Technical colleges and small-parts workshops ask us for a wheeled mobile robot with one arm that drives between benches, picks parts up and sets them down. Today people carry these parts by hand, and students have nothing they can open and learn from.

1. Volume is 50 a year, mid-priced. We are a robot builder with a sheet-metal and machine shop; there is no budget for press or injection tools, and a small crew assembles by hand.
2. It must pass our doors: at most 1.2 m long, 0.8 m wide and 1.5 m high with the arm parked, and at most 320 kg.
3. Indoors, it drives forward at 1.1 m/s or more, turns on the spot, and crosses 10 mm sills and 5 % ramps.
4. Its top carries 500 N of goods besides the arm.
5. The arm handles 5 kg, tooling included, reaches at least 800 mm from its shoulder, holds the tool at any angle and returns to a taught point within 0.1 mm.
6. Customers' tools have an ISO 9409-1-50-4-M6 face.
7. As delivered, it finds and grips loose parts up to 60 mm wide and 0.5 kg.
8. It runs 6 hours at a mean 400 W on 48 V. It charges by cable, or within 2 hours at our dock, whose two contacts lie 24 mm apart, 200 mm above the floor, and give 30 A.
9. It works among people: it must notice them all round, stop on touch, and have stop buttons within reach on both sides. When power fails, nothing may drop or roll, yet staff must be able to free it with a flat battery.
10. Students must reach the controls from either side. The battery must come out with the robot standing on its wheels.

---

**Six points on the floor**

Fifty a year without press or injection tools means cut, folded and welded sheet, turned and milled pieces, and sand castings where a shape needs them. Three cases set the sizes: the arm stretched level with 5 kg, a hard stop with 500 N on the deck, and the 10 mm sill. I plan on 250 kg. A tally by assemblies comes nearer 285, so I brake for 290.

Turning on the spot needs two wheels, each with its own motor. Placed near one end, 385 mm from the middle, they would make the far corner sweep a 1.89 m circle; at mid-length the circle is 1.18 m. They go at mid-length, with a caster near each corner. Six points never all touch a real floor: with the front casters on a 10 mm sill the middle rises about 5 mm, and a fixed wheel would hang. Each wheel therefore sits on a sprung swing arm that drops and rises 13 mm.

The spring pushes with 475 N at 370 mm from the pivot, and the wheel is at 250 mm: 475 × 370/250 = 703 N. The drive's own weight brings that to about 800 N level, and about 520 N remain fully dropped. The pivot lies 250 mm ahead of the axle and 75 mm above the floor, so a braking force F takes 75/250 = 0.3 F off the wheels. Stopping from 1.3 m/s in 0.7 s takes 0.46 m and (290 + 51) × 1.86 = 634 N, hence a friction of 634/(1,600 − 190) = 0.45. With the pivot only 125 mm ahead it would be 0.52.

The gearmotors turn 180 mm wheels at 830°/s, which is 1.3 m/s. The stop asks 634 × 0.09/2 = 29 Nm of each: above its 24 rated, well below its 70 peak. A 5 % ramp asks 7.5 Nm. Lifting 75 mm casters over the sill takes 0.93 of their load, roughly 800 N for the front pair with a full deck, or 36 Nm a wheel. The wheel hangs on the gear's own bearings, 57 mm from its face. I estimate 88 Nm of tilt at the bump stop, so I buy a size 90 gear rated for 99.

Pivot, spring and drop stop share one dowelled plate. A drive is built on the bench and slides out sideways.

**A slot to look through**

Scanners hung outside two opposite corners would make the body 670 + 2 × 80 = 830 mm wide, which the door forbids. Instead I split the body: a low chassis on a 10 mm floor plate, a cabinet above it on four posts, and a slot between. A scanner at each end looks through the slot. Each sees 275°, which leaves a blind wedge of 42.5° either side of the centre line; the posts' outer corners lie at 42.1°, so they hide nothing. The two fields meet 70 mm outside each door.

The price is a scan plane 264.5 mm high, above a person lying down. Forward, a camera on the front panel looks under it. Backward nothing does, so I hold reverse to 0.12 m/s. The soft edge on the end switches within 3 mm and gives 12; braking takes 0.12²/(2 × 1.86) = 4 mm of the 9 left, and the other 5 give the electronics 40 ms. With soft edges at the ends alone, a touch beside the body would go unfelt as it turns. So each half of the hood carries one along its side, which makes the robot 670 + 2 × 25 = 720 mm wide. I hold turning and passing people to the same 0.12 m/s at the edges.

The chassis and the cabinet's 40 × 40 × 3 tube frame are weldments in S235. The skins are 1.5 mm DC01 with 80 mm corners, which a roll makes without a die. The hood over the chassis comes in two halves that slide off sideways past the posts. A door on each side opens the cabinet, and each carries a fan. The deck is 5 mm aluminium. In the middle of its largest unsupported field, 410 × 546 mm, 500 N bend it about 1.5 mm.

**Two sizes of joint**

Any tool angle needs six axes. Six different joints would mean six patterns; a single size would put large joints at the wrist, adding 2.7 kg three times and so 65 Nm at the shoulder. I take two sizes, three of each. With estimated masses, the stretched arm asks of J2: 9.81 × (10.5 × 0.20 + 3.5 × 0.67 + 1.8 × 0.78 + 1.8 × 0.89 + 0.4 × 0.92 + 5 × 0.92) = 122 Nm.

- J1 carries no weight on a level floor. Its 130 Nm bring about 10 kg m² to 150°/s in 0.2 s.
- J2 needs 122 Nm, J3 51 Nm; each gives 130 rated and 200 peak.
- J4 needs 9.2 Nm with the load at the tool face, J5 4.9, and J6 3.3 with 5 kg hung 68 mm aside; each gives 14 rated and 34 peak.

A large joint's 1.8 Nm motor and 100:1 strain wave gear give 180 Nm before losses. Its crossed rollers bear about 230 Nm of tilt. Eight M5 screws at 8.5 kN hold 8 × 8,500 × 0.15 × 0.048 = 490 Nm by friction. The upper arm is a 95 × 3 mm tube, stressed to 10 MPa at the peak.

Milling a large housing from solid would start with a 5.7 kg block, for a joint that weighs about 4.5 kg complete. I cast it in A356 and mill the bores. The caps are printed in PA12; the rubber bands over the joints' seams take two simple compression moulds. A 19 bit encoder on each output resolves 0.011 mm at 886 mm.

The gripper's servo gives 1 Nm on a pinion of 9 mm pitch radius, 55 N a jaw, of which I count on 35 after friction. At a friction of 0.4 the pads hold 28 N, and 0.5 kg at 4 g needs 20. A depth camera beside it finds the part.

**Power, and the lack of it**

Six hours at 400 W take 2.4 kWh, or 50 Ah, which a 50 Ah battery gives only while new. I take 54 Ah, the most that the dock can bring back in 2 hours: 48 V × 54 Ah = 2.6 kWh. At the density of a 50 Ah pack 200 mm wide, that makes it 216 mm wide and 30 kg. It feeds a 63 A switch, two contactors in series, and three 25 A breakers for arm and wheels. Every joint and wheel has a brake that falls in without current; a large joint's 2 Nm brake holds 200 Nm at the output. The arm's brakes have a separate supply line through two safety relay contacts, so no processor can keep them open. A small accumulator lifts the wheel brakes, or one joint's, when the battery is flat.

The arm's cables run through its hollow shafts, 15 mm clear in the large joints and 8 in the small, and plug in under the caps. Motors, gears, bearings, scanners, battery and controllers are bought.

**Building and opening it**

The chassis comes first, with casters, drives and front scanner. Then the welded cabinet goes on its posts and is fitted out, the battery slides in from the rear, and rear scanner, hood, panels and deck follow. The arm is built upward from its foot, cables threaded as it grows, caps last. The battery plugs itself in as it is pushed home.

**Against the brief**

- Size: met, 1,040 × 720 × 1,290 mm over soft edges and elbow, provided the forearm is parked lengthwise; parked across, the gripper overhangs the side.
- Mass: met even at the tally's 285 kg; to be weighed.
- Speed and turning: met, 1.3 m/s forward. Reverse is a crawl, and so are turning and passing people, which the buyer must still agree to.
- Sill and ramp: travel and torque suffice, but from a standstill against the sill the driven wheels need a friction of 0.52 at its edge; to be tested, and if they slip, it needs larger wheels.
- Deck load: met; even a strip 100 mm wide across the 410 mm would see only 500 × 410 × 6/(4 × 100 × 5²) = 123 MPa, and 5052-H32 yields at about 190.
- Payload and reach: reach is met, 886 mm. The payload isn't shown: with the load's centre 100 mm beyond the tool face, J2 has only 4 Nm in hand below its rating and J4 less than 1, on estimated masses, so a full load at full stretch starts slowly. The arm must be weighed and both sums redone before release. Any tool angle is met closer in, not at full stretch.
- Repeatability: to be tested.
- Tool face: met, four M6 on a 50 mm circle.
- Gripping: met by calculation, 66 mm and 0.5 kg; finding loose parts is to be tested. The gripper can't use the arm's full 5 kg.
- Running time: 2,592 Wh/400 W = 6.5 h from a new battery run flat, and 6 h for as long as it holds 50 Ah; to be tested. That lets it lose only 7 %, and then it must be replaced.
- Charging: a 40 A socket takes the cable, and the dock's contacts are met, 24 mm apart and 200 mm up. The robot's own electronics take up to 150 W, about 3 of the dock's 30 A. The other 27 bring back 50 Ah in 1.9 h if the current holds to the end, and all 54 take the whole 2; to be tested. Any taper makes that late, so the electronics must sleep at the dock, which isn't in the model yet: 54/30 = 1.8 h.
- People: standing people are seen all round, except close beside the doors. Low things beside the body aren't seen while it turns, nor those behind it while it backs, so "all round" is missed at the sides and the rear. They need safe cameras that look steeply down beside and behind the robot, since one set like the front's sees the floor only from 0.45 m out; their number and place are to be worked out. The front's own blind 0.45 m must be crossed at 0.12 m/s from each standstill. Touch is sensed round the whole base, 30 to 55 mm above the floor. The cabinet feels nothing and needs soft edges too. Turning and passing people stay within 0.12 m/s at the edges, which their travel can stop if the electronics answer within 40 ms, still to be worked out; half a turn takes 15.5 s. At full speed "stop on touch" is missed: after a touch it still rolls 0.46 m. The buyer must be asked whether stopping before a touch will do. The arm has no touch sensor; stopping it by motor current is to be tested. Until that test is passed, the arm may run only where nobody can get within its reach; the scanners can't see to that, as a bench hides whoever stands behind it. Four stop buttons, two a side, are met.
- Power failure and hand release: the arm's brakes hold 200 Nm against J2's 126 and 30 against J4's 13, and the gripper's servo locks itself. The wheel brakes' maker must confirm 7.5 Nm each for the ramp. Release is to be tested.
- Access: met by the doors for the cabinet; the wheel drives lie under the hood. The battery comes out on the wheels, but only after hood and rear scanner.
- Cost: not costed; to be priced before release.

Two more points stay open. The joints have no hard stops, so the controller must keep the arm out of the cabinet; it can't while a brake is freed by hand, so stops must be added. And the 0.45 of friction needs a clean, dry, level floor; down a 5 % ramp it is (634 + 167)/(1,600 − 240) = 0.59. Elsewhere it rolls further, so the fields of scanners and front camera, and the speed that the soft edges can stop, must be set by stops measured on dusty and damp floors and down a ramp.

The model that follows has no cameras at the sides and the rear, no soft edges on the cabinet and no hard stops in the arm's joints yet. They must be in, and these fields and speeds set, before it is released.

design.py (build123d, millimetres) builds the pieces and their assembly, and ends with product, the parts list, where each made piece names the folder of its shop programs. Its other words: bodies: what moves as one, the first standing still; joins: how the copies of a body hold; joints: a tree, each at 0 in the pose drawn; stops: copies that meet at the end of a range; couples: gears, screws, belts and cables; rolls: how it runs on the floor; springs: their two ends; cables: drawn only; order: each copy with the way it comes from, and how far; show: about six seconds of the product at work; along: threaded on before the wire is fixed; carries: the load of its use; yearly: how many are made in a year; spec: the ratings, loads, sizes and flows of such a product; drives: what moves each axis; tools: tool points with their payload. Part 1 of 5:

FILE: design.py
"""Wheeled mobile manipulator: differential-drive base, control cabinet, six-axis arm, wrist camera and gripper."""
import math
from collections import defaultdict
from dataclasses import dataclass
from functools import cache

from build123d import *


# ---------------------------------------------------------------- Body
HALF_L, HALF_W, CORNER, SKIN = 495, 335, 80, 1.5
CLEARANCE, BASE_TOP, CABINET_BOTTOM, DECK_TOP = 30, 230, 275, 700
DECK_T, PLATE_T, HOOD_T = 5, 4, 2
BUMPER_X, BUMPER_Y, BUMPER_R, BUMPER_H, BUMPER_FROM, BUMPER_EDGE = 520, 360, 105, 25, 416, 5
SIDE_EDGE_L, SIDE_BAR_L, SIDE_SCREWS = 830, 800, (-375, -125, 125, 375)  # the soft edge along each side, its bar and the bar's screws
BUMPER_BAR, BUMPER_BARB, BUMPER_LUG = (8, 500, 14), 0.7, (10, 70, 20)  # the dovetail bar inside the soft edge, and the lugs behind the shell
BUMPER_LUG_Y, BUMPER_SCREW_PITCH, BUMPER_SCREW_Z, EDGE_LEAD = 210, 50, 46, (-155, 6)  # the lead's place and boot
NECK_X, NECK_W, NECK_R, NECK_H = 388, 295, 30, 25  # the neck ends under the scanners' windows
HOOD_SCREW, HOOD_STAY_D, HOOD_SEAM, DRIVER_HOLE = (420, 178), 12, 0.4, 12  # the hood's halves butt in the middle of each end
LIGHT_Z, LIGHT_H, LIGHT_X, LIGHT_Y, LIGHT_SLANT = 163, 10, 353, 178, 10
SOCKET_Z, BEZEL, SOCKET, BEZEL_SCREW = 200, (80, 39, 3), (44, 14), 33
SOCKET_BODY, SOCKET_TERMINAL, SOCKET_SCREW = (130, 24, 8), (55, 14, 16), 42  # the terminals lie each side of the scanner: place, diameter, length
DOOR_W, OPENING_Z, OPENING_H, DOOR_GAP, DOOR_DEPTH, PIVOT_IN = 546, 490.5, 369, 2, 20, 10
VENT_PITCH, VENT_R, VENT_D = 27, 174, 6
LATCH_X, LATCH_Z, LATCH, LATCH_AXIS, LATCH_BARREL, LATCH_PEG = 217, 487, (32, 84, 3), 20, 20, 8
KEEPER_T, KEEPER_TAB, CAM_T, CAM_PLAY, JAMB, JAMB_IN = 6, 5, 5, 0.5, (5, 25), 12
DOOR_OPEN, STAY_Z, STAY_T, STAY_R, STAY_W, STAY_POST = 95, 640, 4, 150, 20, (16, 162, 10)  # the post's diameter, radius and angle about the door's pivot
STOP_X, STOP_Z, STOP_CUP_D, STOP_CUP_DEPTH, STOP_HOLE = 331, 616, 68, 14, 22.3
PANEL_W, PANEL_GAP, PANEL_SCREW = 456, 1, (215, 163)
WELL_W, WELL_BOTTOM, WELL_TOP, WELL_TILT = 254, 488, 648, 12
SCREEN, SCREEN_BACK, SCREEN_GLASS, SCREEN_ALONG, SCREEN_SCREW = (242, 134, 8), (206, 104, 26), (172, 82), 74, (113, 45)
DECK_SCREWS = [(x, s * 312) for x in (-364, 0, 364) for s in (-1, 1)] + [(s * 473, y) for y in (-198, 0, 198) for s in (-1, 1)]

# ---------------------------------------------------------------- Chassis and running gear
FLOOR_T, TUBE, TUBE_WALL, TUBE_R = 10, 40, 3, 4
POST_X, POST_Y, PAD_T = 195, 185, 12  # the posts stand in the blind sector of both scanners
WHEEL_D, WHEEL_W, WHEEL_Y, WHEEL_BOLT_R = 180, 50, 272, 27
# The pivot lies low and far from the axle, so that a braking force F takes only 0.3 F off the wheel's load
SWING_Y, SWING_T, SWING_PIVOT, PIVOT_Z, SWING_EYE, SWING_TOE, SWING_H, SWING_DISC = 226.5, 23, -250, 75, 17, 160, 40, 50
TOE_RISE = 14  # the wheel drops 13 and rises 13: a 10 mm sill needs 5 and 10, a 5 % ramp 9.6 each way
DRIVE_T, DRIVE_X, DRIVE_Y, DRIVE_LOBE = 8, (-280, 168), (211, 304, 328), (-222, 196)  # the plate of a drive unit: inner edge, wheel window and outer edge across; the lobe under the pivot
DRIVE_SCREWS, DRIVE_PINS = ((-250, 270), (-125, 308), (125, 308), (140, 262)), ((-190, 280), (152, 290))
DOWEL_SLOT = 8  # of two dowels, one enters a hole and one a slot of this length, which takes up the scatter of their distance
# The wheel hangs on the gear's own bearings. Stock planetary size 90: pilot 68 x 5, four M6 on 80, shaft 22 x 36 with a DIN 332 M8 centre hole
GEAR_D, GEAR_PILOT, GEAR_PILOT_H, GEAR_BOLT_R, GEAR_COLLAR, GEAR_SHAFT, GEAR_SHAFT_L = 90, 68, 5, 40, 35, 22, 36
KEY_W, KEY_L, KEY_SEAT, KEYWAY = 6, 32, 3.5, 2.8  # DIN 6885; the depths in shaft and hub
HUB_D, HUB_FLANGE_D, HUB_L, HUB_FLANGE = 36, 70, 43, (27, 37)
PIN_D, BLOCK, BLOCK_GAP, BLOCK_FLOOR = 16, (44, 45, 45), 25.2, 8
SPRING_X, SPRING_D, SPRING_WIRE, SPRING_COILS, SPRING_FITTED, SPRING_FREE = 120, 32, 4, 12, 90, 138  # 9.9 N/mm: a wheel bears 800 N on the level, 520 N fully dropped
SPRING_RECESS, SPRING_SEAT, SLEEVE_D, SLEEVE_HOLE = 2, (3, 8), 12, 17
TOE_BUFFER, TOE_BUFFER_X, BUMP_BUFFER = (20, 15, 8), 150, (40, 40, 15)  # diameter, height, stud; one lies under the toe, one hangs over the gear
CASTER_X, CASTER_Y, CASTER_H, CASTER_D, CASTER_TRAIL, CASTER_BOLT, CASTER_HOLE = 385, 240, 105, 75, 28, 32, 146
BRIDGE_W, BRIDGE_L, BRIDGE_T = 160, 100, 8
WHEEL_WINDOW, GEAR_WINDOW = (WHEEL_D + 20, 200), (90, 138)  # length, and from where across; both are open to the side
BATTERY, BATTERY_X, BATTERY_PLAY, BATTERY_RAIL, BATTERY_EAR_T, BATTERY_GRIP = (342, 216, 185), 225, 1, (320, 12, 20), 3, (20, 110, 28)
BATTERY_PLUG_Z, BATTERY_GUIDE = 194, (52, 8, 14)  # guide pins: place, diameter, length
RECEPTACLE, RECEPTACLE_X, RECEPTACLE_SCREW, CONNECTOR_BAR = (22, 124, 26), 43, 30, (20, 5)
SCANNER_X, SCANNER, SCANNER_Z, SCANNER_SCREW = 442, (72, 80, 52), 174, (12, 30)
# The scan plane, 264.5 high, passes between neck and cabinet. Each scanner sees 275 degrees, so the two fields cross 70 outside each door.
SCANNER_HEAD, SCANNER_NECK, SCANNER_WINDOW = 66, 30, 17
BRACKET_T, BRACKET, BRACKET_FOOT, BRACKET_SCREW, BRACKET_TAB = 3, (64, 140), 28, (18, 87), 94
HARNESS_X, HARNESS_D = -14, 60

# ---------------------------------------------------------------- Cabinet frame and electrics
RAIL_Y, ARM_PLATE, BOSS_D, DOOR_PIN = 225, (260, 12), 14, 5
SHELF_X, SHELF, SHELF_FOOT, SHELF_SCREW_X, SHELF_WINDOW = 230, (380, 280, 160), 28, 150, (300, 110)
FAN, FAN_SCREW, GUARD_T, PAN_D, PAN_DEPTH, PAN_T, PAN_BEND = 120, 52.5, 1.5, 355, 22, 1, 5
LIFT_POINT, LIFT_HOLE = (400, 265), 13  # four M12 threads for DIN 580 eye bolts, 340 kg each; flush screws close them
PLUG = (16, 16, 6)  # a unit's fourth size is its pairs of plugs
CONTROLLER, CONTROLLER_X = (380, 300, 220, 5), -240
COMPUTER, COMPUTER_AT, GATEWAY, GATEWAY_AT = (200, 150, 55, 2), (160, 45), (70, 110, 32, 3), (340, 0)
ANTENNA, ANTENNA_AT, ANTENNA_STUD = (50, 11), (-120, 608), 12  # across the front panel, and height
FLOOR_CAMERA, FLOOR_CAMERA_BACK, FLOOR_CAMERA_Z, FLOOR_CAMERA_SCREW, FLOOR_CAMERA_TILT = (120, 56, 8), (90, 40, 50), 545, (53, 21), 30
WHEEL_DRIVE, WHEEL_DRIVE_AT, VEHICLE_BOX, VEHICLE_BOX_AT = (140, 80, 36, 3), (-150, 68), (70, 120, 30, 6), (-290, 0)
SAFETY_BOX, SAFETY_BOX_AT, RELEASE_BOX, RELEASE_BOX_AT = (50, 120, 30, 4), (-365, 0), (90, 44, 50, 2), (235, -90)
BUTTON_Y, BUTTON_Z = 40, 600
MAIN_SWITCH, MAIN_SWITCH_AT, MAIN_LEVER_X, DIN_RAIL, DIN_SCREW = (50, 44, 62, 2), (120, -90), 17, 380, 180

# ---------------------------------------------------------------- Arm
ARM_X, SHOULDER_H, UPPER_ARM, FOREARM, ELBOW_OFFSET, TOOL_FACE = -228, 122, 408, 376, 130, 94
POSE_J1, POSE_FOREARM = -4, 45
FOOT_D, FOOT_T, FOOT_BOLT_R, FOOT_SOCKET_Z, FOOT_SOCKET_ANGLE = 174, 19, 74, 31, 30
FOOT_FLOOR, FOOT_CABLE_D, FOOT_PIN_HOLE = 8, 40, (6.03, 10)
UPPER_D, FORE_D, ARM_WALL = 95, 75, 3
GLUE, BOND = 0.02, 0.15  # bond lines on a machined seat and on drawn tube
COLLAR_H, COLLAR_SEAT, COLLAR_SCREW_Z = 17, 2, 9
ELBOW_REACH, FORE_SPIGOT, ADAPTER_H, CAST_WALL, TEE_BLEND, ARCH_DRAFT = 72, 25, 20, 5, 4, 3
CAP_WALL, CAP_EDGE, CAP_GAP, CAP_BEAD, STANDOFF_TOP, BOARD_T, BOARD_NOTCH = 2.5, 6, 1, 3, 6, 1.6, (16, 12)
# Every socket lies on top of its board and looks outward, at a notch in the rim that its lead comes up through: angle and width of each notch
SIGNAL_SOCKETS, SIGNAL_NOTCH, SIGNAL_SET_BACK = {"Brake": (82, 6), "Encoders": (113, 11), "Thermistor": (145, 6)}, 3, 6.5
O_CORD, O_GROOVE, GASKET_T, SLIP, GRIP, SHRINK, STRETCH, END_PLAY = 1.5, (2, 1.15), 1.5, 0.02, 0.01, 0.001, 0.022, 0.2
DRIVE_PIN_PLAY = 0.06  # a reducer's output is centred by its pilot and driven by its screws' friction; its two dowels clock it and back the screws up
WAVE_SPRING, GEAR_SPIGOT, TUBE_SEAT, THERMAL_PAD = (1.2, 0.4), (4, 3), 1, (1.2, 1)  # fitted height, strip; wall, height; lip; free, fitted
FLANGE_D, FLANGE_PILOT, FLANGE_RECESS, FLANGE_BOLT_R, FLANGE_THREAD, FLANGE_PIN, FLANGE_NOSE, FLANGE_FLOOR = 63, 31.5, 6, 25, 11.5, 6, 7, 17  # ISO 9409-1-50-4-M6
TOOL_SOCKET_Z, TOOL_SOCKET_ANGLES, TOOL_MODULE, TOOL_PLUG_L = -24, (-30, -70), (36, 14), 32  # the camera's socket, then the gripper's; both look past the servo

# ---------------------------------------------------------------- Gripper and camera
TOOL_PLATE_T, TOOL_PLATE_D, GRIPPER_X, CAMERA_X, CAMERA_SCREW = 6, 72, 68, 128, (115, 12)
CAMERA, SERVO, SERVO_SCREW = (40, 86, 33), (24, 30, 32), (7, 11)
GRIPPER, GRIPPER_SCREW, CHANNEL_DEPTH = (42, 64, 18), 24, 12.1
MODULE, PINION_TEETH, PINION_W, PINION_HUB, RACK, RACK_FROM = 1, 18, 7, (13, 4.5), (10, 50, 12), -6
JAW_OPEN, FINGER, FINGER_TIP, FINGER_LEG, FINGER_BOSS_Y, FINGER_BOSS_X = 33, (16, 11, 46), 8, 6, (16, 26), 13.8
FINGER_PAD = (15, 36, 1.5)


@dataclass(frozen=True)
class Module:
    """One size of joint. z runs along its axis from the side port's centre, the output at -z; the port looks along +x."""
    name: str
    # outside
    r: float
    port_r: float
    port: float
    lip: float
    face: float
    slant_z: float
    slant: float
    top: float
    arch: tuple  # the shallow recess on each flank, at the output end: width, height, depth
    # coupling
    spigot_r: float
    spigot: float
    pocket_r: float
    window: tuple  # z, diameter
    screw: int
    count: int
    coupling_screw: int
    key: tuple  # dowel diameter, length
    dish: tuple  # radius, depth
    hub_r: float
    # reducer
    gear: int
    gear_r: float
    bolt_r: float
    bolt: tuple  # thread, length
    tap_relief: float  # diameter of the flute in the chamber's wall that lets a drill's or tap's holder down to each bolt hole, if it needs one
    gear_z: tuple  # bearing front, cup base, cup floor, circular spline front, its back
    race_r: float
    cup_r: float
    pilot: tuple  # radius, height
    clamp: tuple  # spigot radius, flange radius, flange thickness
    clamp_screw: tuple  # thread, length, circle radius
    wave_screw: tuple  # thread, length, circle radius
    drive_pin: tuple  # diameter and length of the two dowels through clamp ring, flexspline, inner ring and output flange
    # motor
    shoulder_z: float
    stator: tuple  # bore radius, outer radius, front, back
    magnet: tuple  # bore radius, front, back
    front_bearing: tuple  # bore, outside, width
    rear_bearing: tuple
    seal: tuple
    tube_seal: tuple
    seat_z: float
    rear_t: float
    rear_spigot: float
    tube: tuple  # outside diameter, wall
    bush: tuple  # outside diameter, length
    # brake, encoders and board
    brake: tuple  # radius, height
    brake_screw: tuple  # circle radius, length
    standoff: tuple  # circle radius, length
    board_r: float
    lead: tuple  # the motor's lead: its diameter, circle radius and angle; its hole in the rear flange; the diameter of its three wires
    ring_screw: tuple  # set screw of the encoder rings: thread, length
    heat_post: tuple  # diameter, x, y
    bus_plug: tuple  # from the cores' bend to the plug's mouth, pitch of the power pins, offset of the signal plug
    stacked_inlet: bool  # the power plug at the notch has its pins one above the other, so that it can't be swapped with the one behind the fuse
    motor_plug: tuple  # it lies on the board and looks along -x: x and y of its mouth, its pitch; x and y of its notch's corner; x and y where the wires come up
    peg: tuple  # hole for a power plug's peg: distance behind the mouth, diameter
    core: tuple  # diameter of the two power cores, and the pitch at which they and the two pairs pass the joint

    lip_r = property(lambda s: s.port_r - 2)
    nose = property(lambda s: s.face + 1)
    chamber_r = property(lambda s: s.gear_r + 0.3)
    rear_r = property(lambda s: s.stator[1] - 2)
    rear_z = property(lambda s: s.seat_z + s.rear_t)
    front_z = property(lambda s: s.shoulder_z + 1)
    rear_face = property(lambda s: s.seat_z - s.rear_spigot)
    rear_bearing_z = property(lambda s: s.rear_face - 1)
    spring_seat = property(lambda s: s.rear_bearing_z + s.rear_bearing[2] + WAVE_SPRING[0])
    shaft_front = property(lambda s: s.gear_z[4] - 2.5)
    shaft_bore = property(lambda s: s.bush[0] / 2 - 0.25)
    tail_r = property(lambda s: s.rear_bearing[0] / 2 - 0.25)
    flat = property(lambda s: s.tail_r - 0.9)
    ring_r = property(lambda s: s.tail_r - 0.5)  # the motor encoder's seat
    brake_top = property(lambda s: s.rear_z + s.brake[1])
    reader_top = property(lambda s: s.rear_z + s.brake_screw[1] - 5)
    ring_z = property(lambda s: s.brake_top + 0.5)
    shaft_end = property(lambda s: s.reader_top - BOARD_T - 1.4)
    tube_from = property(lambda s: s.gear_z[1] - 3)
    lip_bore = property(lambda s: s.tube[0] - 2 * s.tube[1] + 1)
    tube_to = property(lambda s: s.reader_top + 5)
    board_z = property(lambda s: s.rear_z + s.standoff[1])
    cap_seat = property(lambda s: s.board_z + BOARD_T + STANDOFF_TOP)
    clamp_seat = property(lambda s: s.gear_z[2] + s.clamp[2] - s.clamp_screw[1])
    key_depth = property(lambda s: s.lip / 2 + s.key[0] / 2 + 0.5)
    bolts = property(lambda s: ring(s.bolt_r, s.count, 180 / s.count))
    clamp_bolts = property(lambda s: ring(s.clamp_screw[2], s.count, 180 / s.count))
    wave_bolts = property(lambda s: ring(s.wave_screw[2], 4, 45))
    rear_bolts = property(lambda s: ring(s.bolt_r, 4, 45))
    brake_bolts = property(lambda s: ring(s.brake_screw[0], 3))
    drive_pins = property(lambda s: ring(s.clamp_screw[2], 2))
    pin_z = property(lambda s: s.gear_z[2] + s.clamp[2] - s.drive_pin[1])
    lead_way = property(lambda s: ring(s.lead[1], 1, s.lead[2]))
    lead_inside = property(lambda s: s.lead[1] < s.brake[0])  # the lead passes through the brake, not beside it
    notch_x = property(lambda s: s.board_r - BOARD_NOTCH[0] / 4 - 1)  # where the cores pass the board's rim
    signal_mouth = property(lambda s: s.board_r - SIGNAL_SET_BACK)
    standoffs = property(lambda s: ring(s.standoff[0], 3, 60))
    coupling_angles = property(lambda s: [(k + 0.5) * 360 / s.count for k in range(s.count)])
    socket = property(lambda s: Plane((s.port, 0, 0), x_dir=(0, 0, -1), z_dir=(1, 0, 0)).location)


LARGE = Module("Large", r=59, port_r=58, port=82, lip=11.5, face=-67, slant_z=47, slant=13.5, top=87, arch=(104, 28, 0.8),
               spigot_r=50, spigot=13, pocket_r=46, window=(37, 16), screw=4, count=8, coupling_screw=14, key=(4, 10), dish=(35, 9), hub_r=36,
               gear=25, gear_r=53.5, bolt_r=48, bolt=(5, 55), tap_relief=15, gear_z=(-61, -48, -45, -37, -25), race_r=39, cup_r=31, pilot=(38, 2),
               clamp=(12, 24, 6), clamp_screw=(6, 30, 18), wave_screw=(3, 12, 16), drive_pin=(4, 26),
               shoulder_z=-20, stator=(26.6, 42.5, -10, 20), magnet=(19, -6, 16), front_bearing=(40, 52, 7), rear_bearing=(25, 37, 7),
               seal=(40, 52, 5), tube_seal=(18, 24, 3), seat_z=24, rear_t=6, rear_spigot=3, tube=(18, 1.5), bush=(20, 8),
               brake=(35, 20), brake_screw=(30, 35), standoff=(44, 40), board_r=53, lead=(5.1, 37.7, 200, 13, 2.1), ring_screw=(3, 4), heat_post=(14, -17, -42),
               bus_plug=(22, 5, 9.7), stacked_inlet=False, motor_plug=(-27.7, -26.5, 3.5, -39.5, -19.5, -43.5, -24.5), peg=(), core=(2.1, 2.5))
SMALL = Module("Small", r=41, port_r=40, port=55.5, lip=9, face=-47, slant_z=33, slant=13.5, top=67, arch=(72, 18, 0.7),
               spigot_r=33, spigot=10, pocket_r=30, window=(24, 10), screw=3, count=6, coupling_screw=10, key=(3, 8), dish=(22, 7), hub_r=23,
               gear=14, gear_r=36.5, bolt_r=32.5, bolt=(4, 35), tap_relief=0, gear_z=(-42, -34.5, -32.5, -26, -18), race_r=25, cup_r=18, pilot=(24, 1.5),
               clamp=(7, 14.5, 5), clamp_screw=(4, 20, 10.5), wave_screw=(2.5, 8, 9.8), drive_pin=(3, 18),
               shoulder_z=-14, stator=(15.5, 25, -5, 13), magnet=(11, -2, 10), front_bearing=(25, 37, 7), rear_bearing=(17, 26, 5),
               seal=(25, 32, 4), tube_seal=(10, 14, 3), seat_z=16, rear_t=5, rear_spigot=2, tube=(10, 1), bush=(12, 6),
               brake=(23, 13), brake_screw=(19.5, 25), standoff=(29, 30), board_r=37, lead=(2.4, 19.5, 180, 3.5, 1), ring_screw=(2, 3), heat_post=(),
               bus_plug=(13, 3, 8.8), stacked_inlet=True, motor_plug=(-20.3, -18.5, 3, -29, -12.5, -31.5, -15.5), peg=(5.14, 3), core=(1.6, 1.75))

# ---------------------------------------------------------------- Sizes that follow
FLOOR_TOP = CLEARANCE + FLOOR_T
SKIN_TOP = DECK_TOP - DECK_T
FRAME_TOP = SKIN_TOP - PLATE_T
FRAME_FLOOR = 2 * OPENING_Z - FRAME_TOP
UPRIGHT_X = HALF_L - SKIN - TUBE / 2
POST_H = FRAME_FLOOR - PLATE_T - PAD_T - FLOOR_TOP
AXLE_Z = WHEEL_D / 2
DOOR = (DOOR_W - 2 * DOOR_GAP, OPENING_H - 2 * DOOR_GAP)
DOOR_PIVOT = (-DOOR[0] / 2 + PIVOT_IN, -HALF_W + PIVOT_IN)
BOSS_H = FRAME_TOP - OPENING_Z - DOOR[1] / 2 - 1
SPRING_Z = AXLE_Z + SWING_H / 2 - SPRING_RECESS
DRIVE_TOP = FLOOR_TOP + DRIVE_T
RAIL_TOP = BASE_TOP - HOOD_T
SLEEVE_L = SPRING_Z + SPRING_FITTED - DRIVE_TOP
RECEPTACLE_Z = BATTERY_PLUG_Z - RECEPTACLE[2] / 2
BUMPER_SCREWS = [side * BUMPER_LUG_Y + k * BUMPER_SCREW_PITCH / 2 for side in (-1, 1) for k in (-1, 1)]
SHOULDER_OFFSET = LARGE.port - LARGE.face
WRIST = SMALL.port - SMALL.face
FOOT_H = SHOULDER_H + LARGE.face
ELBOW_DROP = ELBOW_OFFSET + LARGE.face
UPPER_L = UPPER_ARM - 2 * (LARGE.port + COLLAR_SEAT)
FORE_L = FOREARM - ELBOW_REACH - SMALL.port - ADAPTER_H
FLANGE_H = TOOL_FACE + SMALL.face
JAW_FACE = JAW_OPEN + FINGER_PAD[2]
PITCH_R = MODULE * PINION_TEETH / 2
PITCH = {2: 0.4, 2.5: 0.45, 3: 0.5, 4: 0.7, 5: 0.8, 6: 1, 8: 1.25, 10: 1.5, 12: 1.75, 16: 2}
CLEAR = {2.5: 2.9, 3: 3.4, 4: 4.5, 5: 5.5, 6: 6.6, 8: 9, 10: 11, 12: 13.5}
CAP_HEAD = {2.5: 4.5, 3: 5.5, 4: 7, 5: 8.5, 6: 10, 8: 13, 10: 16, 12: 18}
WIDE = {4: 5.5, 5: 6.6, 12: 15}  # clearance holes that meet a weldment
CLINCH = {4: (5.4, 7.9, 2)}  # hole, body, its height
RIVET_NUT = {4: (6, 10, 5.5), 5: (7, 11, 6), 6: (9, 14, 8)}  # hole, length, thread at its far end
SINK = 2.24  # ISO 10642 head, in thread diameters
BOTTOM, TOP = (Align.CENTER, Align.CENTER, Align.MIN), (Align.CENTER, Align.CENTER, Align.MAX)
CUT = Mode.SUBTRACT


# ================================================================ Sketches and holes
def ring(r, n, start=0):
    return [(r * math.cos(a), r * math.sin(a)) for a in (math.radians(start + k * 360 / n) for k in range(n))]


def corners(x, y, cx=0, cy=0):
    return [(cx - x, cy - y), (cx + x, cy - y), (cx + x, cy + y), (cx - x, cy + y)]


def above(spots, z):
    return [Pos(x, y, z) for x, y in spots]


def below(spots, z):
    return [Pos(x, y, z) * Rot(180, 0, 0) for x, y in spots]


def radial(r, z, angles):
    return [Rot(0, 0, a) * Pos(r, 0, z) * Rot(0, 90, 0) for a in angles]


def outline(points, plane=Plane.XY):
    """A closed outline; a third number rounds that corner."""
    with BuildSketch(plane) as sketch:
        with BuildLine():
            Polyline(*[p[:2] for p in points], close=True)
        make_face()
        for x, y, r in (p for p in points if len(p) == 3):
            fillet(sketch.vertices().sort_by_distance((x, y, 0))[0], r)
    return sketch.sketch


def chamfered(points):
    """A lathe profile (r, z); a third number chamfers that corner."""
    out = []
    for before, p, after in zip(points[-1:] + points[:-1], points, points[1:] + points[:1]):
        if len(p) == 2:
            out.append(p)
            continue
        for q in (before, after):
            f = p[2] / math.dist(p[:2], q[:2])
            out.append((p[0] + (q[0] - p[0]) * f, p[1] + (q[1] - p[1]) * f))
    return out


def section(points):
    return outline(chamfered(points), Plane.XZ)


def annulus(r0, r1, z0, z1):
    return section([(r0, z0), (r1, z0), (r1, z1), (r0, z1)])


def bent(path, t, plane=Plane.XY):
    """The section of folded sheet. path is one face, the metal lies to its left; a third number is a bend's inside radius."""
    ways = [Vector(b[0] - a[0], b[1] - a[1]).normalized() for a, b in zip(path, path[1:])]
    near, far = [], []
    for p, u, v in zip(path, ways[:1] + ways, ways + ways[-1:]):
        shift = Vector(-u.Y - v.Y, u.X + v.X) * (t / (1 + u.dot(v)))
        left = u.cross(v).Z > 0
        near.append((p[0], p[1], *([p[2] + t * left] if len(p) == 3 else [])))
        far.append((p[0] + shift.X, p[1] + shift.Y, *([p[2] + t * (not left)] if len(p) == 3 else [])))
    return outline(near + far[::-1], plane)


def holes(places, d, depth):
    """Each place lies on the face and looks out of it."""
    with Locations(*places):
        Cylinder(d / 2, depth, align=TOP, mode=CUT)


def tapped(places, d, depth):
    holes(places, d, depth)
    holes(places, d - PITCH[d], depth + 3 * PITCH[d])


def countersunk(places, d, depth, sunk=0):
    r, mouth = CLEAR[d] / 2, SINK * d / 2 + sunk
    cutter = turned([(0, -depth), (r, -depth), (r, r - mouth), (mouth + 0.1, 0.1), (0, 0.1)])
    add([place * Rot(0, 0, 45) * cutter for place in places], mode=CUT)


def threads(places, d, depth, male=False, pitch=None):
    return [{"male": male, "d": d, "pitch": pitch or PITCH[d], "from": tuple(p.position), "to": tuple((p * Pos(0, 0, -depth)).position)} for p in places]


def sleeve(r0, r1, z0, z1):
    with BuildPart() as part:
        revolve(annulus(r0, r1, z0, z1), Axis.Z)
    return part.part


def turned(points):
    with BuildPart() as part:
        revolve(section(points), Axis.Z)
    return part.part


# ================================================================ Standard parts
@cache
def make_screw(kind, d, length):
    tip = [(0, -length), (d / 2, -length, 0.12 * d)]
    head, top = {
        "ISO4762": ([(d / 2, 0), (CAP_HEAD.get(d, 0) / 2, 0), (CAP_HEAD.get(d, 0) / 2, d, d / 10)], d),
        "ISO7380": ([(d / 2, 0), (0.95 * d, 0), (0.95 * d, 0.08 * d), (0.86 * d, 0.22 * d), (0.66 * d, 0.41 * d), (0.39 * d, 0.55 * d)], 0.55 * d),
        "ISO10642": ([(d / 2, -(SINK - 1) * d / 2), (SINK * d / 2, 0)], 0),
        "ISO4026": ([(d / 2, 0)], 0)}[kind]
    with BuildPart() as part:
        revolve(section(tip + head + [(0, top)]), Axis.Z)
        with BuildSketch(Plane.XY.offset(top)):
            RegularPolygon((0.4 if kind == "ISO4762" else 0.25 if kind == "ISO4026" else 0.31) * d, 6, major_radius=False)
        extrude(amount=-0.4 * d, mode=CUT)
    return part.part


@cache
def make_dowel(d, length):
    return turned([(0, 0), (d / 2, 0, d / 10), (d / 2, length, d / 10), (0, length)])


@cache
def make_washer(bore, d, t):
    return sleeve(bore / 2, d / 2, 0, t)


@cache
def make_clinch_nut(d):
    hole, body, high = CLINCH[d]
    return turned([(d / 2, -0.9), (hole / 2, -0.9), (hole / 2, 0), (body / 2, 0), (body / 2, high), (d / 2, high)])


@cache
def make_rivet_nut(d):
    # Setting draws its small head flush and raises a bulge behind the wall; both are left out
    hole, length, thread = RIVET_NUT[d]
    return turned([(d / 2 + 0.3, 0), (hole / 2 + GRIP, 0), (hole / 2 + GRIP, -length, 0.4), (d / 2, -length), (d / 2, thread - length), (d / 2 + 0.3, thread - length)])


@cache
def make_grommet(d, length):
    r = d / 2 + 0.3
    return turned([(r - 2.3, -length), (r, -length, 1), (r, 0), (r + 4, 0), (r + 4, 2), (r - 2.3, 2, 1)])


def race_r(bearing):
    """Outside of a bearing's inner ring."""
    return (bearing[0] + 0.32 * (bearing[1] - bearing[0])) / 2


def ball_row(bearing, play=0):
    """The balls, which hold the two rings together, are drawn as a bead on the inner ring."""
    with BuildSketch(Plane.XZ) as sketch:
        with Locations((race_r(bearing), bearing[2] / 2)):
            Circle((bearing[1] - bearing[0]) / 12 + play)
    return sketch.sketch


@cache
def make_inner_ring(bearing):
    with BuildPart() as part:
        revolve(annulus(bearing[0] / 2, race_r(bearing), 0, bearing[2]), Axis.Z)
        revolve(ball_row(bearing), Axis.Z)
    return part.part


@cache
def make_outer_ring(bearing):
    with BuildPart() as part:
        revolve(annulus(race_r(bearing) + 0.25, bearing[1] / 2, 0, bearing[2]), Axis.Z)
        revolve(ball_row(bearing, 0.05), Axis.Z, mode=CUT)
    return part.part


@cache
def make_lip_seal(size):
    # Drawn as fitted; the rubber's oversize at rim and lip is left out
    r0, r1, w = size[0] / 2, size[1] / 2, size[2]
    return turned([(r0, 0), (r0 + 0.7, 0), (r0 + 0.7, w - 1), (r1 - 0.7, w - 1), (r1 - 0.7, 0), (r1, 0), (r1, w), (r0, w)])


@cache
def make_standoff(length):
    with BuildPart() as part:
        with BuildSketch():
            RegularPolygon(2.75, 6, major_radius=False)
        extrude(amount=length)
        Cylinder(1.5, 5, align=TOP)
        holes([Pos(0, 0, length)], 3, min(length - 1, 7))
    return part.part


@cache
def make_panel_socket(d):
    """Round connector with a thread of d."""
    with BuildPart() as part:
        revolve(section([(0.3 * d, -6), (d / 2, -6), (d / 2, 0), (0.62 * d, 0), (0.62 * d, 2), (d / 2, 2), (d / 2, 0.7 * d, 0.4), (0.3 * d, 0.7 * d)]), Axis.Z)
        Cylinder(0.3 * d, 4)
    return part.part


# ================================================================ Joint modules
def slant_plane(s, lift=0):
    return Plane((0, 0, s.slant_z + lift), x_dir=(0, 1, 0), z_dir=(-math.sin(math.radians(s.slant)), 0, math.cos(math.radians(s.slant))))


def lip_screws(s, socket=Location(), sunk=0):
    return [socket * p for p in radial(s.lip_r - sunk, -s.lip / 2, s.coupling_angles)]


def coupling_cuts(s, socket):
    """Screw ring and dowel slot in the lip that takes a joint's spigot."""
    countersunk(lip_screws(s, socket), s.screw, s.lip_r - s.spigot_r + 1, sunk=0.2)
    with Locations(socket * Pos(s.spigot_r + 3, 0, 0)):
        Box(10, s.key[0] + 0.1, s.key_depth, align=TOP, mode=CUT)


def spigot_profile(s, z):
    """From the spigot's end up to z, where the lip's face lies."""
    end, (w, deep), r = z - s.spigot, O_GROOVE, s.spigot_r - SLIP
    return [(r, end, 0.5), (r, end + 1), (s.spigot_r - deep, end + 1), (s.spigot_r - deep, end + 1 + w), (r, end + 1 + w)]


def spigot_taps(s, z):
    return radial(s.spigot_r, z - s.lip / 2, s.coupling_angles), s.screw, s.coupling_screw - (s.lip_r - s.spigot_r) + 1.3


def key_hole(s, z):
    return radial(s.spigot_r, z - s.lip / 2, [0]), s.key[0], s.key[1] / 2


def barrel_profile(s):
    return [(0, s.nose), (s.chamber_r + 0.5, s.nose), (s.chamber_r, s.nose + 0.5), (s.chamber_r, s.shoulder_z), (s.stator[1], s.shoulder_z, 0.5), (s.stator[1], s.stator[3]),
            (s.rear_r, s.stator[3]), (s.rear_r, s.seat_z, 0.5), (s.chamber_r, s.seat_z), (s.chamber_r, s.top), (0, s.top)]


def housing_taps(s):
    return [(below(s.bolts, s.shoulder_z), s.bolt[0], s.bolt[1] - (s.shoulder_z - s.gear_z[0]) + 1.5), (above(s.rear_bolts, s.seat_z), s.screw, 2 * s.screw + 1.5)]


def flank_arches(s):
    """The room of the two arched recesses; their steps have draft."""
    wide, high, deep = s.arch
    r = (wide ** 2 / 4 + high ** 2) / (2 * high)
    z, rise = s.nose + high - r, math.tan(math.radians(ARCH_DRAFT))
    with BuildPart() as part:
        rim = [(y, z + r + (abs(y) - s.r) * rise) for y in (-2 * s.r, 0, 2 * s.r)]
        revolve(outline([*rim, (2 * s.r, z), (-2 * s.r, z)], Plane.YZ), Axis((0, 0, z), (0, 1, 0)))
        Cylinder(s.r - deep, 8 * s.r, mode=CUT)
    return part.part


def tee(s, low, reach):
    """Barrel and port, blended into each other."""
    with BuildPart() as part:
        with BuildSketch(Plane.YZ):
            Circle(s.port_r)
        extrude(amount=reach)
        with Locations((0, 0, low)):
            Cylinder(s.r, s.top - low, rotation=(0, 0, 180), align=BOTTOM)
        fillet([e for e in part.edges() if e.geom_type not in (GeomType.LINE, GeomType.CIRCLE)], TEE_BLEND)
        add(flank_arches(s), mode=CUT)
    return part.part


def port_pocket(s, reach):
    """The cored room in the port, down to the barrel's wall."""
    with BuildPart() as part:
        with BuildSketch(Plane.YZ):
            Circle(s.pocket_r)
        extrude(amount=reach)
        Cylinder(s.r, 2 * s.top, rotation=(0, 0, 180), mode=CUT)
    return part.part


@cache
def make_housing(s):
    with BuildPart() as part:
        add(tee(s, s.nose, s.port - s.lip))
        add(port_pocket(s, s.port), mode=CUT)
        with BuildSketch(Plane.YZ.offset(s.port - s.lip)):
            Circle(s.lip_r)
        extrude(amount=s.lip)
        revolve(outline([(s.port - s.spigot, 0), (s.port - s.spigot, s.spigot_r), (s.port - 0.5, s.spigot_r), (s.port, s.spigot_r + 0.5), (s.port, 0)]), Axis.X, mode=CUT)
        revolve(section(barrel_profile(s)), Axis.Z, mode=CUT)
        split(bisect_by=slant_plane(s), keep=Keep.BOTTOM)
        with BuildSketch(Plane.YZ.offset(s.chamber_r - 4)):  # cable window
            with Locations((0, s.window[0])):
                Circle(s.window[1] / 2)
        extrude(amount=s.r - s.chamber_r + 5, mode=CUT)
        coupling_cuts(s, s.socket)
        if s.tap_relief:
            holes(below(s.bolts, s.nose), s.tap_relief, s.shoulder_z - s.nose)
        for tap in housing_taps(s):
            tapped(*tap)
    return part.part


@cache
def make_cap(s):
    r, low = s.r + 0.5, s.slant_z - s.r / 2
    with BuildPart() as part:
        revolve(annulus(0, r + 0.8, low, s.top), Axis.Z)  # bead along the slanted rim
        split(bisect_by=slant_plane(s, CAP_GAP + CAP_BEAD), keep=Keep.BOTTOM)
        revolve(outline([(0, low), (r, low), (r, s.top, CAP_EDGE), (0, s.top)], Plane.XZ), Axis.Z)
        split(bisect_by=slant_plane(s, CAP_GAP), keep=Keep.TOP)
        revolve(outline([(0, low), (r - CAP_WALL, low), (r - CAP_WALL, s.top - CAP_WALL, CAP_EDGE - CAP_WALL), (0, s.top - CAP_WALL)], Plane.XZ), Axis.Z, mode=CUT)
        with Locations(*above(s.standoffs, s.cap_seat)):
            Cylinder(4.6, s.top - 1 - s.cap_seat, align=BOTTOM)
        holes(above(s.standoffs, s.top), 6.2, s.top - s.cap_seat - CAP_WALL)
        holes(above(s.standoffs, s.top), CLEAR[3], 20)
    return part.part


@cache
def make_gasket(s):
    """Foam ring on the slanted rim; the cap squeezes it by a third."""
    with BuildPart() as part:
        with BuildSketch():
            for r, mode in ((s.r, Mode.ADD), (s.chamber_r + 0.5, CUT)):
                Ellipse(r, r / math.cos(math.radians(s.slant)), mode=mode)
        extrude(amount=GASKET_T)
    return part.part


def band_profile(s):
    bore = s.lip_r * (1 - STRETCH)
    return [(bore, -s.lip + 0.1), (s.port_r + 0.3, -s.lip + 0.1), (s.port_r + 0.3, -0.1), (bore, -0.1)]


@cache
def make_band(s):
    return turned(band_profile(s))


@cache
def make_o_ring(s):
    with BuildPart() as part:
        Torus(s.spigot_r - O_CORD / 2, O_CORD / 2)
    return part.part


def output_flange_profile(s):
    end, bore, hub, pilot = s.face - s.spigot, s.tube[0] / 2, s.gear_z[0], s.clamp[0] - SLIP
    return [(bore, end + s.dish[1], 1), (s.dish[0], end + s.dish[1]), (s.dish[0], end, 1), *spigot_profile(s, s.face), (s.spigot_r - SLIP, s.face, 0.3),
            (s.hub_r, s.face), (s.hub_r, hub, 0.3), (pilot, hub), (pilot, hub + 3, 0.5), (bore, hub + 3, 0.5)]


def flange_pin_holes(s):
    return above(s.drive_pins, s.gear_z[0]), s.drive_pin[0] + DRIVE_PIN_PLAY, s.gear_z[0] - s.pin_z + 0.5


@cache
def make_output_flange(s):
    with BuildPart() as part:
        revolve(section(output_flange_profile(s)), Axis.Z)
        end, d = s.face - s.spigot, s.clamp_screw[0]
        holes(below(s.clamp_bolts, end), CAP_HEAD[d] + 0.5, s.clamp_seat - end)
        holes(below(s.clamp_bolts, end), CLEAR[d], 30)
        holes(*flange_pin_holes(s))
        tapped(*spigot_taps(s, s.face))
        holes(*key_hole(s, s.face))
    return part.part


def cable_liner_profile(s):
    """Lines the output flange's bore; its rim is shut in between flange and clamp ring."""
    bore, r, rim = s.tube[0] / 2 - s.tube[1], s.tube[0] / 2 - 0.05, s.clamp[0] - 0.5
    front, shoulder, back = s.face - s.spigot + s.dish[1], s.gear_z[0] + 3, s.tube_from - END_PLAY
    return [(bore, front, 0.4), (r, front), (r, shoulder), (rim, shoulder), (rim, back), (bore, back, 0.4)]


@cache
def make_cable_liner(s):
    return turned(cable_liner_profile(s))


def clamp_ring_profile(s):
    """The output tube stands on the lip in its bore. The lip is wider than liner and tube, so that no core rubs on it."""
    bore, lip, pilot, floor, seat = s.tube[0] / 2 + GLUE, s.lip_bore / 2, s.clamp[0] - SLIP, s.gear_z[2], s.tube_from + TUBE_SEAT
    return [(lip, s.tube_from, 0.3), (pilot, s.tube_from, 0.5), (pilot, floor), (s.clamp[1], floor, 0.3), (s.clamp[1], floor + s.clamp[2], 0.3), (bore, floor + s.clamp[2], 0.3),
            (bore, seat), (lip, seat)]


@cache
def make_clamp_ring(s):
    with BuildPart() as part:
        revolve(section(clamp_ring_profile(s)), Axis.Z)
        holes(below(s.clamp_bolts, s.gear_z[2]), s.clamp_screw[0], s.clamp[2])
        holes(below(s.drive_pins, s.gear_z[2]), s.drive_pin[0], s.clamp[2])
    return part.part


@cache
def make_output_tube(s):
    return sleeve(s.tube[0] / 2 - s.tube[1], s.tube[0] / 2, s.tube_from + TUBE_SEAT, s.tube_to)


def front_flange_profile(s):
    front, (pilot, high), top = s.gear_z[4], s.pilot, s.front_z + s.front_bearing[2]
    land, seat, rim, spigot = race_r(s.front_bearing) + 1, s.front_bearing[1] / 2 + GRIP, s.gear_r - 0.2, s.stator[1] - SLIP
    return [(land, s.shoulder_z), (s.seal[1] / 2, s.shoulder_z), (s.seal[1] / 2, front, 0.5), (pilot - 4, front), (pilot - 4, front - high), (pilot - SLIP, front - high, 0.4),
            (pilot - SLIP, front), (rim, front, 0.3), (rim, s.shoulder_z, 0.3), (spigot, s.shoulder_z), (spigot, s.shoulder_z + 3, 0.5), (seat + 4, s.shoulder_z + 3),
            (seat + 4, top, 0.3), (seat, top, 0.5), (seat, s.front_z), (land, s.front_z)]


@cache
def make_front_flange(s):
    with BuildPart() as part:
        revolve(section(front_flange_profile(s)), Axis.Z)
        holes(below(s.bolts, s.gear_z[4]), CLEAR[s.bolt[0]], 10)
    return part.part


def rear_flange_profile(s):
    """The rear bearing slides in its seat, against a wave spring."""
    z, face, seat, land, rim = s.rear_bearing_z, s.rear_face, s.rear_bearing[1] / 2 + GRIP, s.tail_r + 1.5, s.gear_r - 0.5
    return [(land, s.spring_seat), (seat, s.spring_seat), (seat, z, 0.5), (seat + 1.8, z), (seat + 1.8, face), (s.rear_r - SLIP, face, 0.5), (s.rear_r - SLIP, s.seat_z), (rim, s.seat_z, 0.3),
            (rim, s.rear_z, 0.3), (land, s.rear_z, 0.3)]


@cache
def make_rear_flange(s):
    with BuildPart() as part:
        revolve(section(rear_flange_profile(s)), Axis.Z)
        holes(above(s.rear_bolts, s.rear_z), CLEAR[s.screw], 15)
        holes(above(s.brake_bolts + s.standoffs, s.rear_z), 3, 15)
        holes(above(s.lead_way, s.rear_z), s.lead[3], 15)  # the large motor's plug passes it
        if s.heat_post:
            countersunk(below([s.heat_post[1:]], s.seat_z), 3, s.rear_t, sunk=0.2)
    return part.part


@cache
def make_wave_spring(s):
    # Its waves are drawn as one cone, 0.3 into the bearing's outer ring
    r0, r1, (high, t) = race_r(s.rear_bearing) + 0.7, s.rear_bearing[1] / 2 - 0.2, WAVE_SPRING
    return turned([(r0, -t), (r1, -high - 0.3), (r1, t - high - 0.3), (r0, 0)])


HEAT_POST_TAP = (below([(0, 0)], 0), 3, 8)
HEAT_POST_H = LARGE.standoff[1] - THERMAL_PAD[1]


@cache
def make_heat_post():
    """Leads the heat of the power stage from the board to the rear flange and the housing."""
    with BuildPart() as part:
        Cylinder(LARGE.heat_post[0] / 2, HEAT_POST_H, align=BOTTOM)
        tapped(*HEAT_POST_TAP)
    return part.part


@cache
def make_thermal_pad():
    with BuildPart() as part:
        Cylinder(LARGE.heat_post[0] / 2, THERMAL_PAD[0], align=BOTTOM)
    return part.part


def shaft_profile(s, stock=0):
    """stock is left on the two bearing seats for grinding."""
    front, rear, seal, z = s.front_bearing[0] / 2 + 0.005 + stock, s.rear_bearing[0] / 2 + 0.005 + stock, s.tube_seal[1] / 2, s.rear_bearing_z
    collar, back, shoulder, bush = race_r(s.front_bearing) - 0.2, race_r(s.rear_bearing) - 0.2, s.front_z + s.front_bearing[2], s.shaft_end - s.bush[1]
    return [(s.shaft_bore, s.shaft_front + s.tube_seal[2]), (seal, s.shaft_front + s.tube_seal[2]), (seal, s.shaft_front, 0.3), (front, s.shaft_front, 0.5), (front, shoulder),
            (collar, shoulder), (collar, s.magnet[1]), (s.magnet[0], s.magnet[1]), (s.magnet[0], s.magnet[2], 0.5), (back, s.magnet[2]), (back, z), (rear, z),
            (rear, z + s.rear_bearing[2]), (s.tail_r, z + s.rear_bearing[2] + 1), (s.tail_r, s.ring_z), (s.ring_r, s.ring_z), (s.ring_r, s.shaft_end, 0.3),
            (s.bush[0] / 2, s.shaft_end, 0.3), (s.bush[0] / 2, bush), (s.shaft_bore, bush)]


def shaft_taps(s):
    return below(s.wave_bolts, s.shaft_front), s.wave_screw[0], 2.4 * s.wave_screw[0]


@cache
def make_rotor_shaft(s):
    with BuildPart() as part:
        revolve(section(shaft_profile(s)), Axis.Z)
        with Locations((s.flat, 0, s.rear_z + 2)):  # drives the brake hub, which stands on its end, and takes the encoder ring's set screw
            Box(5, 20, 60, align=(Align.MIN, Align.CENTER, Align.MIN), mode=CUT)
        tapped(*shaft_taps(s))
    return part.part


def board_bore(s):
    return s.tube[0] - 2


@cache
def make_drive_board(s, pegs=True):
    with BuildPart() as part:
        with BuildSketch():
            Circle(s.board_r)
            Circle(board_bore(s) / 2, mode=CUT)
            with Locations((s.board_r, 0)):
                RectangleRounded(BOARD_NOTCH[0], BOARD_NOTCH[1], 2, mode=CUT)
            with Locations(s.motor_plug[3:5]):
                RectangleRounded(s.board_r, s.board_r, 2, align=Align.MAX, mode=CUT)
            for angle, width in SIGNAL_SOCKETS.values():
                with PolarLocations(s.board_r, 1, angle):
                    RectangleRounded(2 * SIGNAL_NOTCH, width, 1, mode=CUT)
            with Locations(*s.standoffs):
                Circle(1.6, mode=CUT)
            if pegs and s.peg:
                with Locations(*[(x - s.bus_plug[0] - s.peg[0], -s.bus_plug[1] / 2) for x in (0, s.notch_x)], (s.motor_plug[0] + s.peg[0], s.motor_plug[1])):
                    Circle(s.peg[1] / 2, mode=CUT)
        extrude(amount=BOARD_T)
    return part.part


@cache
def make_stator(s):
    r0, r1, z0, z1 = s.stator
    r1 *= 1 + SHRINK  # shrunk into the warmed housing; still tight at 100 C
    return turned([(r0 + 1.5, z0), (r1 - 2, z0), (r1 - 2, z0 + 3), (r1, z0 + 3, 0.5), (r1, z1, 0.5), (r0, z1), (r0, z0 + 3), (r0 + 1.5, z0 + 3)])


@cache
def make_lead_bush(s):
    """It is opened round the motor's lead and pushed in after it; the brake keeps it in. Its slit is left out."""
    return sleeve(s.lead[0] / 2 + 0.1, s.lead[3] / 2 + GRIP, s.rear_face if s.lead_inside else s.seat_z, s.rear_z)


@cache
def make_magnet_ring(s):
    return sleeve(s.magnet[0] + GLUE, s.stator[0] - 0.5, s.magnet[1], s.magnet[2])


@cache
def make_bearing_outer(s):
    with BuildPart() as part:
        revolve(section([(s.race_r, s.gear_z[0]), (s.gear_r, s.gear_z[0]), (s.gear_r, s.gear_z[3], 0.5), (s.race_r, s.gear_z[3], 0.3)]), Axis.Z)
        holes(below(s.bolts, s.gear_z[0]), CLEAR[s.bolt[0]], 40)
    return part.part


@cache
def make_bearing_inner(s):
    with BuildPart() as part:
        revolve(annulus(s.clamp[0], s.race_r - 0.05, s.gear_z[0], s.gear_z[1]), Axis.Z)
        holes(below(s.clamp_bolts, s.gear_z[0]), CLEAR[s.clamp_screw[0]], 20)
        holes(below(s.drive_pins, s.gear_z[0]), s.drive_pin[0] + DRIVE_PIN_PLAY, 20)
    return part.part


@cache
def make_flexspline(s):
    _, base, floor, _, back = s.gear_z
    with BuildPart() as part:
        revolve(section([(s.clamp[0], base), (s.clamp[1], base), (s.clamp[1], floor - 0.6), (s.cup_r, floor - 0.6), (s.cup_r, back - 1), (s.cup_r - 0.6, back - 1),
                         (s.cup_r - 0.6, floor), (s.clamp[0], floor)]), Axis.Z)
        holes(below(s.clamp_bolts, base), CLEAR[s.clamp_screw[0]], 4)
        holes(below(s.drive_pins, base), s.drive_pin[0] + DRIVE_PIN_PLAY, 4)
    return part.part


@cache
def make_circular_spline(s):
    """Its recess centres it on the front flange; its spigot centres the output bearing, and so the flexspline, within 0.01."""
    front, back, (pilot, high), spigot, (wall, long) = s.gear_z[3], s.gear_z[4], s.pilot, s.race_r - GRIP / 2, GEAR_SPIGOT
    with BuildPart() as part:
        revolve(section([(s.cup_r + 0.2, front), (spigot - wall, front), (spigot - wall, front - long), (spigot, front - long, 0.5), (spigot, front), (s.gear_r, front), (s.gear_r, back),
                         (pilot, back), (pilot, back - high - 0.2), (s.cup_r + 0.2, back - high - 0.2)]), Axis.Z)
        holes(below(s.bolts, front), CLEAR[s.bolt[0]], 20)
    return part.part


def wave_seat(s):
    return s.shaft_front - s.wave_screw[1] + 1.9 * s.wave_screw[0]

@cache
def make_wave_generator(s):
    front, back, bore, pilot, d = s.gear_z[3] - 0.5, s.gear_z[4] - 1, s.shaft_bore, s.front_bearing[0] / 2 + SLIP, s.wave_screw[0]
    with BuildPart() as part:
        revolve(section([(bore, front), (s.cup_r - 0.7, front), (s.cup_r - 0.7, back), (pilot, back), (pilot, s.shaft_front), (bore, s.shaft_front)]), Axis.Z)
        holes(below(s.wave_bolts, front), CAP_HEAD[d] + 0.5, wave_seat(s) - front)
        holes(below(s.wave_bolts, front), CLEAR[d], 15)
    return part.part


@cache
def make_tube_bush(s):
    return sleeve(s.tube[0] / 2 + 0.05, s.bush[0] / 2 + 2 * GRIP, s.shaft_end - s.bush[1], s.shaft_end)


def brake_disc(s, play):
    hub, disc = s.tail_r + 3 + play, s.brake_screw[0] - 3 + play
    return [(hub, s.rear_z + 2 - play), (disc, s.rear_z + 2 - play), (disc, s.rear_z + 4 + play), (hub, s.rear_z + 4 + play)]


@cache
def make_brake_body(s):
    hub = s.tail_r + 3.3
    with BuildPart() as part:
        revolve(section([(hub, s.rear_z), (s.brake[0], s.rear_z), (s.brake[0], s.brake_top, 0.5), (hub, s.brake_top), *brake_disc(s, 0.3)[::-1]]), Axis.Z)
        holes(above(s.brake_bolts, s.brake_top), CLEAR[3], 30)
        if s.lead_inside:
            holes(above(s.lead_way, s.brake_top), s.lead[3], 30)
    return part.part


@cache
def make_brake_disc(s):
    with BuildPart() as part:
        revolve(section([(0, s.rear_z + 2), *brake_disc(s, 0)[1:], (s.tail_r + 3, s.ring_z - 0.1), (0, s.ring_z - 0.1)]), Axis.Z)
        with BuildSketch(Plane.XY.offset(s.rear_z)):
            Circle(s.tail_r + SLIP)
            split(bisect_by=Plane.YZ.offset(s.flat + SLIP), keep=Keep.BOTTOM)
        extrude(amount=s.brake[1] + 1, mode=CUT)
    return part.part


def ring_screws(s):
    """Where the set screws of the motor's and of the output's encoder ring end, when their tips bear."""
    return radial(s.flat + s.ring_screw[1], (s.ring_z + s.shaft_end) / 2, [0]), radial(s.tube[0] / 2 + s.ring_screw[1], s.tube_to - 1.8, [0])


@cache
def make_motor_encoder(s):
    """It stands on the shaft's shoulder, which sets the reading gap, and shuts the brake hub in."""
    with BuildPart() as part:
        revolve(annulus(s.ring_r + GRIP, s.brake_screw[0] - 6, s.ring_z, s.shaft_end), Axis.Z)
        holes([ring_screws(s)[0][0] * Pos(0, 0, 10)], s.ring_screw[0], 10 + s.ring_screw[1])
    return part.part


@cache
def make_output_encoder(s):
    """Its lip lies on the tube's end, which sets the reading gap."""
    bore, lip, rim, z, top = s.tube[0] / 2 + GRIP, s.tube[0] / 2 - s.tube[1], s.brake_screw[0] - 6, s.reader_top + 1, s.tube_to + TUBE_SEAT
    hub = s.tube[0] / 2 + s.ring_screw[1]
    with BuildPart() as part:
        revolve(section([(bore, z), (rim, z), (rim, z + 0.6), (hub, z + 0.6), (hub, top, 0.3), (lip, top, 0.5), (lip, s.tube_to), (bore, s.tube_to)]), Axis.Z)
        holes(ring_screws(s)[1], s.ring_screw[0], s.ring_screw[1] + 0.5)
    return part.part


@cache
def make_encoder_reader(s):
    with BuildPart() as part:
        revolve(annulus(s.tube[0] / 2 + 1.5, s.brake[0], s.reader_top - BOARD_T, s.reader_top), Axis.Z)
        with Locations(*above(s.brake_bolts, s.brake_top)):
            Cylinder(3, s.reader_top - s.brake_top - 1, align=BOTTOM)
        holes(above(s.brake_bolts, s.reader_top), CLEAR[3], 15)
        holes(above(s.lead_way, s.reader_top), s.lead[3], 15)
    return part.part


# ================================================================ Links
FOOT_BOLTS, FOOT_PINS = ring(FOOT_BOLT_R, 4, 45), ring(FOOT_BOLT_R, 2, 90)
FOOT_SOCKET = radial(LARGE.r + 1, FOOT_SOCKET_Z, [FOOT_SOCKET_ANGLE])
FLANGE_BOLTS = ring(FLANGE_BOLT_R, 4, 45)
COLLAR_ANGLES = (0, 90, 180, 270)
COLLAR_PINS = (-30, 30)  # dowels through collar and tube keep the elbow's axis parallel to the shoulder's
FORE_PIN = FORE_SPIGOT / 2  # dowel that clocks the bonded forearm tube


def socket_profile(s, z):
    """The lip that takes a spigot, from outside to the bore's floor; its face lies at z."""
    return [(s.lip_r, z - s.lip), (s.lip_r, z, 0.3), (s.spigot_r, z, 0.5), (s.spigot_r, z - s.spigot)]


def foot_profile():
    s = LARGE
    return [(FOOT_CABLE_D / 2, 0, 1), (FOOT_D / 2, 0, 0.5), (FOOT_D / 2, FOOT_T, 2), (s.r + 3, FOOT_T), (s.r + 1, FOOT_T + 2), (s.r + 1, FOOT_H - s.lip, 1), *socket_profile(s, FOOT_H),
            (s.spigot_r - 3, FOOT_H - s.spigot), (s.spigot_r - 3, FOOT_FLOOR), (FOOT_CABLE_D / 2, FOOT_FLOOR, 1)]


@cache
def make_foot():
    with BuildPart() as part:
        revolve(section(foot_profile()), Axis.Z)
        coupling_cuts(LARGE, Pos(0, 0, FOOT_H))
        holes(above(FOOT_BOLTS, FOOT_T), 14, 9)
        holes(above(FOOT_BOLTS, FOOT_T), CLEAR[8], FOOT_T)
        holes(below(FOOT_PINS[:1], 0), *FOOT_PIN_HOLE)
        with BuildSketch():
            with Locations(FOOT_PINS[1]):
                SlotOverall(DOWEL_SLOT, FOOT_PIN_HOLE[0], rotation=90)
        extrude(amount=FOOT_PIN_HOLE[1], mode=CUT)
        holes(FOOT_SOCKET, 12, 15)
    return part.part


def collar_profile():
    s, bore = LARGE, UPPER_D / 2 + BOND
    return [(s.dish[0], -s.spigot, 1), *spigot_profile(s, 0), (s.spigot_r - SLIP, 0.1), (s.port_r, 0.1), (s.port_r, 1.5), (bore + 2.5, COLLAR_H), (bore, COLLAR_H, 0.5),
            (bore, COLLAR_SEAT), (s.dish[0], COLLAR_SEAT, 1)]


@cache
def make_collar():
    with BuildPart() as part:
        revolve(section(collar_profile()), Axis.Z)
        tapped(*spigot_taps(LARGE, 0))
        holes(*key_hole(LARGE, 0))
        holes(radial(LARGE.port_r, COLLAR_SCREW_Z, COLLAR_ANGLES), 5, 14)
        holes(radial(LARGE.port_r, COLLAR_SCREW_Z, COLLAR_PINS), 4, 14)
    return part.part


UPPER_PINS = [p for z in (COLLAR_SCREW_Z - COLLAR_SEAT, UPPER_L + COLLAR_SEAT - COLLAR_SCREW_Z) for p in radial(UPPER_D / 2, z, COLLAR_PINS)]


@cache
def make_upper_tube():
    with BuildPart() as part:
        revolve(annulus(UPPER_D / 2 - ARM_WALL, UPPER_D / 2, 0, UPPER_L), Axis.Z)
        holes(UPPER_PINS, 4, 5)
    return part.part


ELBOW_ROWS = ((0, 12), (15, 9), (30, 6), (45, CAST_WALL), (60, CAST_WALL), (75, 6), (90, 8))  # angle round the bend, wall


@cache
def elbow_bend(hollow=False):
    """The reducing bend from the elbow joint's lip to the forearm tube, or the room inside it."""
    s, rounds = LARGE, []
    for angle, wall in ELBOW_ROWS:
        u, v = 1 - math.cos(math.radians(angle)), math.sin(math.radians(angle))
        inner = Vector(s.port_r + (ELBOW_REACH - s.port_r) * u, 0, -s.lip - (ELBOW_DROP - FORE_D / 2 - s.lip) * v)
        outer = Vector(-s.port_r + (ELBOW_REACH + s.port_r) * u, 0, -s.lip - (ELBOW_DROP + FORE_D / 2 - s.lip) * v)
        across = outer - inner
        plane = Plane((inner + outer) / 2, x_dir=across, z_dir=across.cross(Vector(0, 1, 0)))
        rim = [plane.from_local_coords(p) for p in ring(across.length / 2 - wall * hollow, 8)]
        rounds.append(Wire([Edge.make_three_point_arc(rim[k - 2], rim[k - 1], rim[k]) for k in (2, 4, 6, 0)]))
    return Solid.make_loft(rounds)


ELBOW_END = Plane((ELBOW_REACH, 0, -ELBOW_DROP), x_dir=(0, 0, -1), z_dir=(1, 0, 0))
FORE_BORE = FORE_D / 2 - ARM_WALL


@cache
def make_elbow():
    s, inside = LARGE, FORE_D / 2 - ELBOW_ROWS[-1][1]
    with BuildPart() as part:
        add(elbow_bend())
        add(elbow_bend(True), mode=CUT)
        revolve(annulus(s.spigot_r - 1, s.lip_r, -s.lip, 0), Axis.Z)
        revolve(section([(0, -s.spigot), (s.spigot_r, -s.spigot), (s.spigot_r, -0.5), (s.spigot_r + 0.5, 0), (0, 0)]), Axis.Z, mode=CUT)
        add(ELBOW_END * turned([(inside, 0), (FORE_BORE - BOND, 0), (FORE_BORE - BOND, FORE_SPIGOT, 0.5), (inside, FORE_SPIGOT)]))
        coupling_cuts(s, Location())
        holes([ELBOW_END.location * radial(FORE_BORE, FORE_PIN, [0])[0]], 4, 7)
    return part.part


@cache
def make_forearm_tube():
    with BuildPart() as part:
        revolve(annulus(FORE_BORE, FORE_D / 2, 0, FORE_L), Axis.Z)
        holes([radial(FORE_D / 2, z, [0])[0] for z in (FORE_PIN, FORE_L - FORE_PIN)], 4, 5)
    return part.part


def adapter_profile():
    s, end = SMALL, ADAPTER_H + FORE_SPIGOT
    return [(s.dish[0], -s.spigot, 1), *spigot_profile(s, 0), (s.spigot_r - SLIP, 0.1), (s.port_r, 0.1), (s.port_r, 4), (FORE_D / 2, ADAPTER_H), (FORE_BORE - BOND, ADAPTER_H),
            (FORE_BORE - BOND, end, 0.5), (FORE_BORE - 5, end, 0.5), (FORE_BORE - 5, 6), (s.dish[0], 0)]


@cache
def make_wrist_adapter():
    with BuildPart() as part:
        revolve(section(adapter_profile()), Axis.Z)
        tapped(*spigot_taps(SMALL, 0))
        holes(*key_hole(SMALL, 0))
        holes(radial(FORE_BORE, ADAPTER_H + FORE_PIN, [180]), 4, 7)
    return part.part
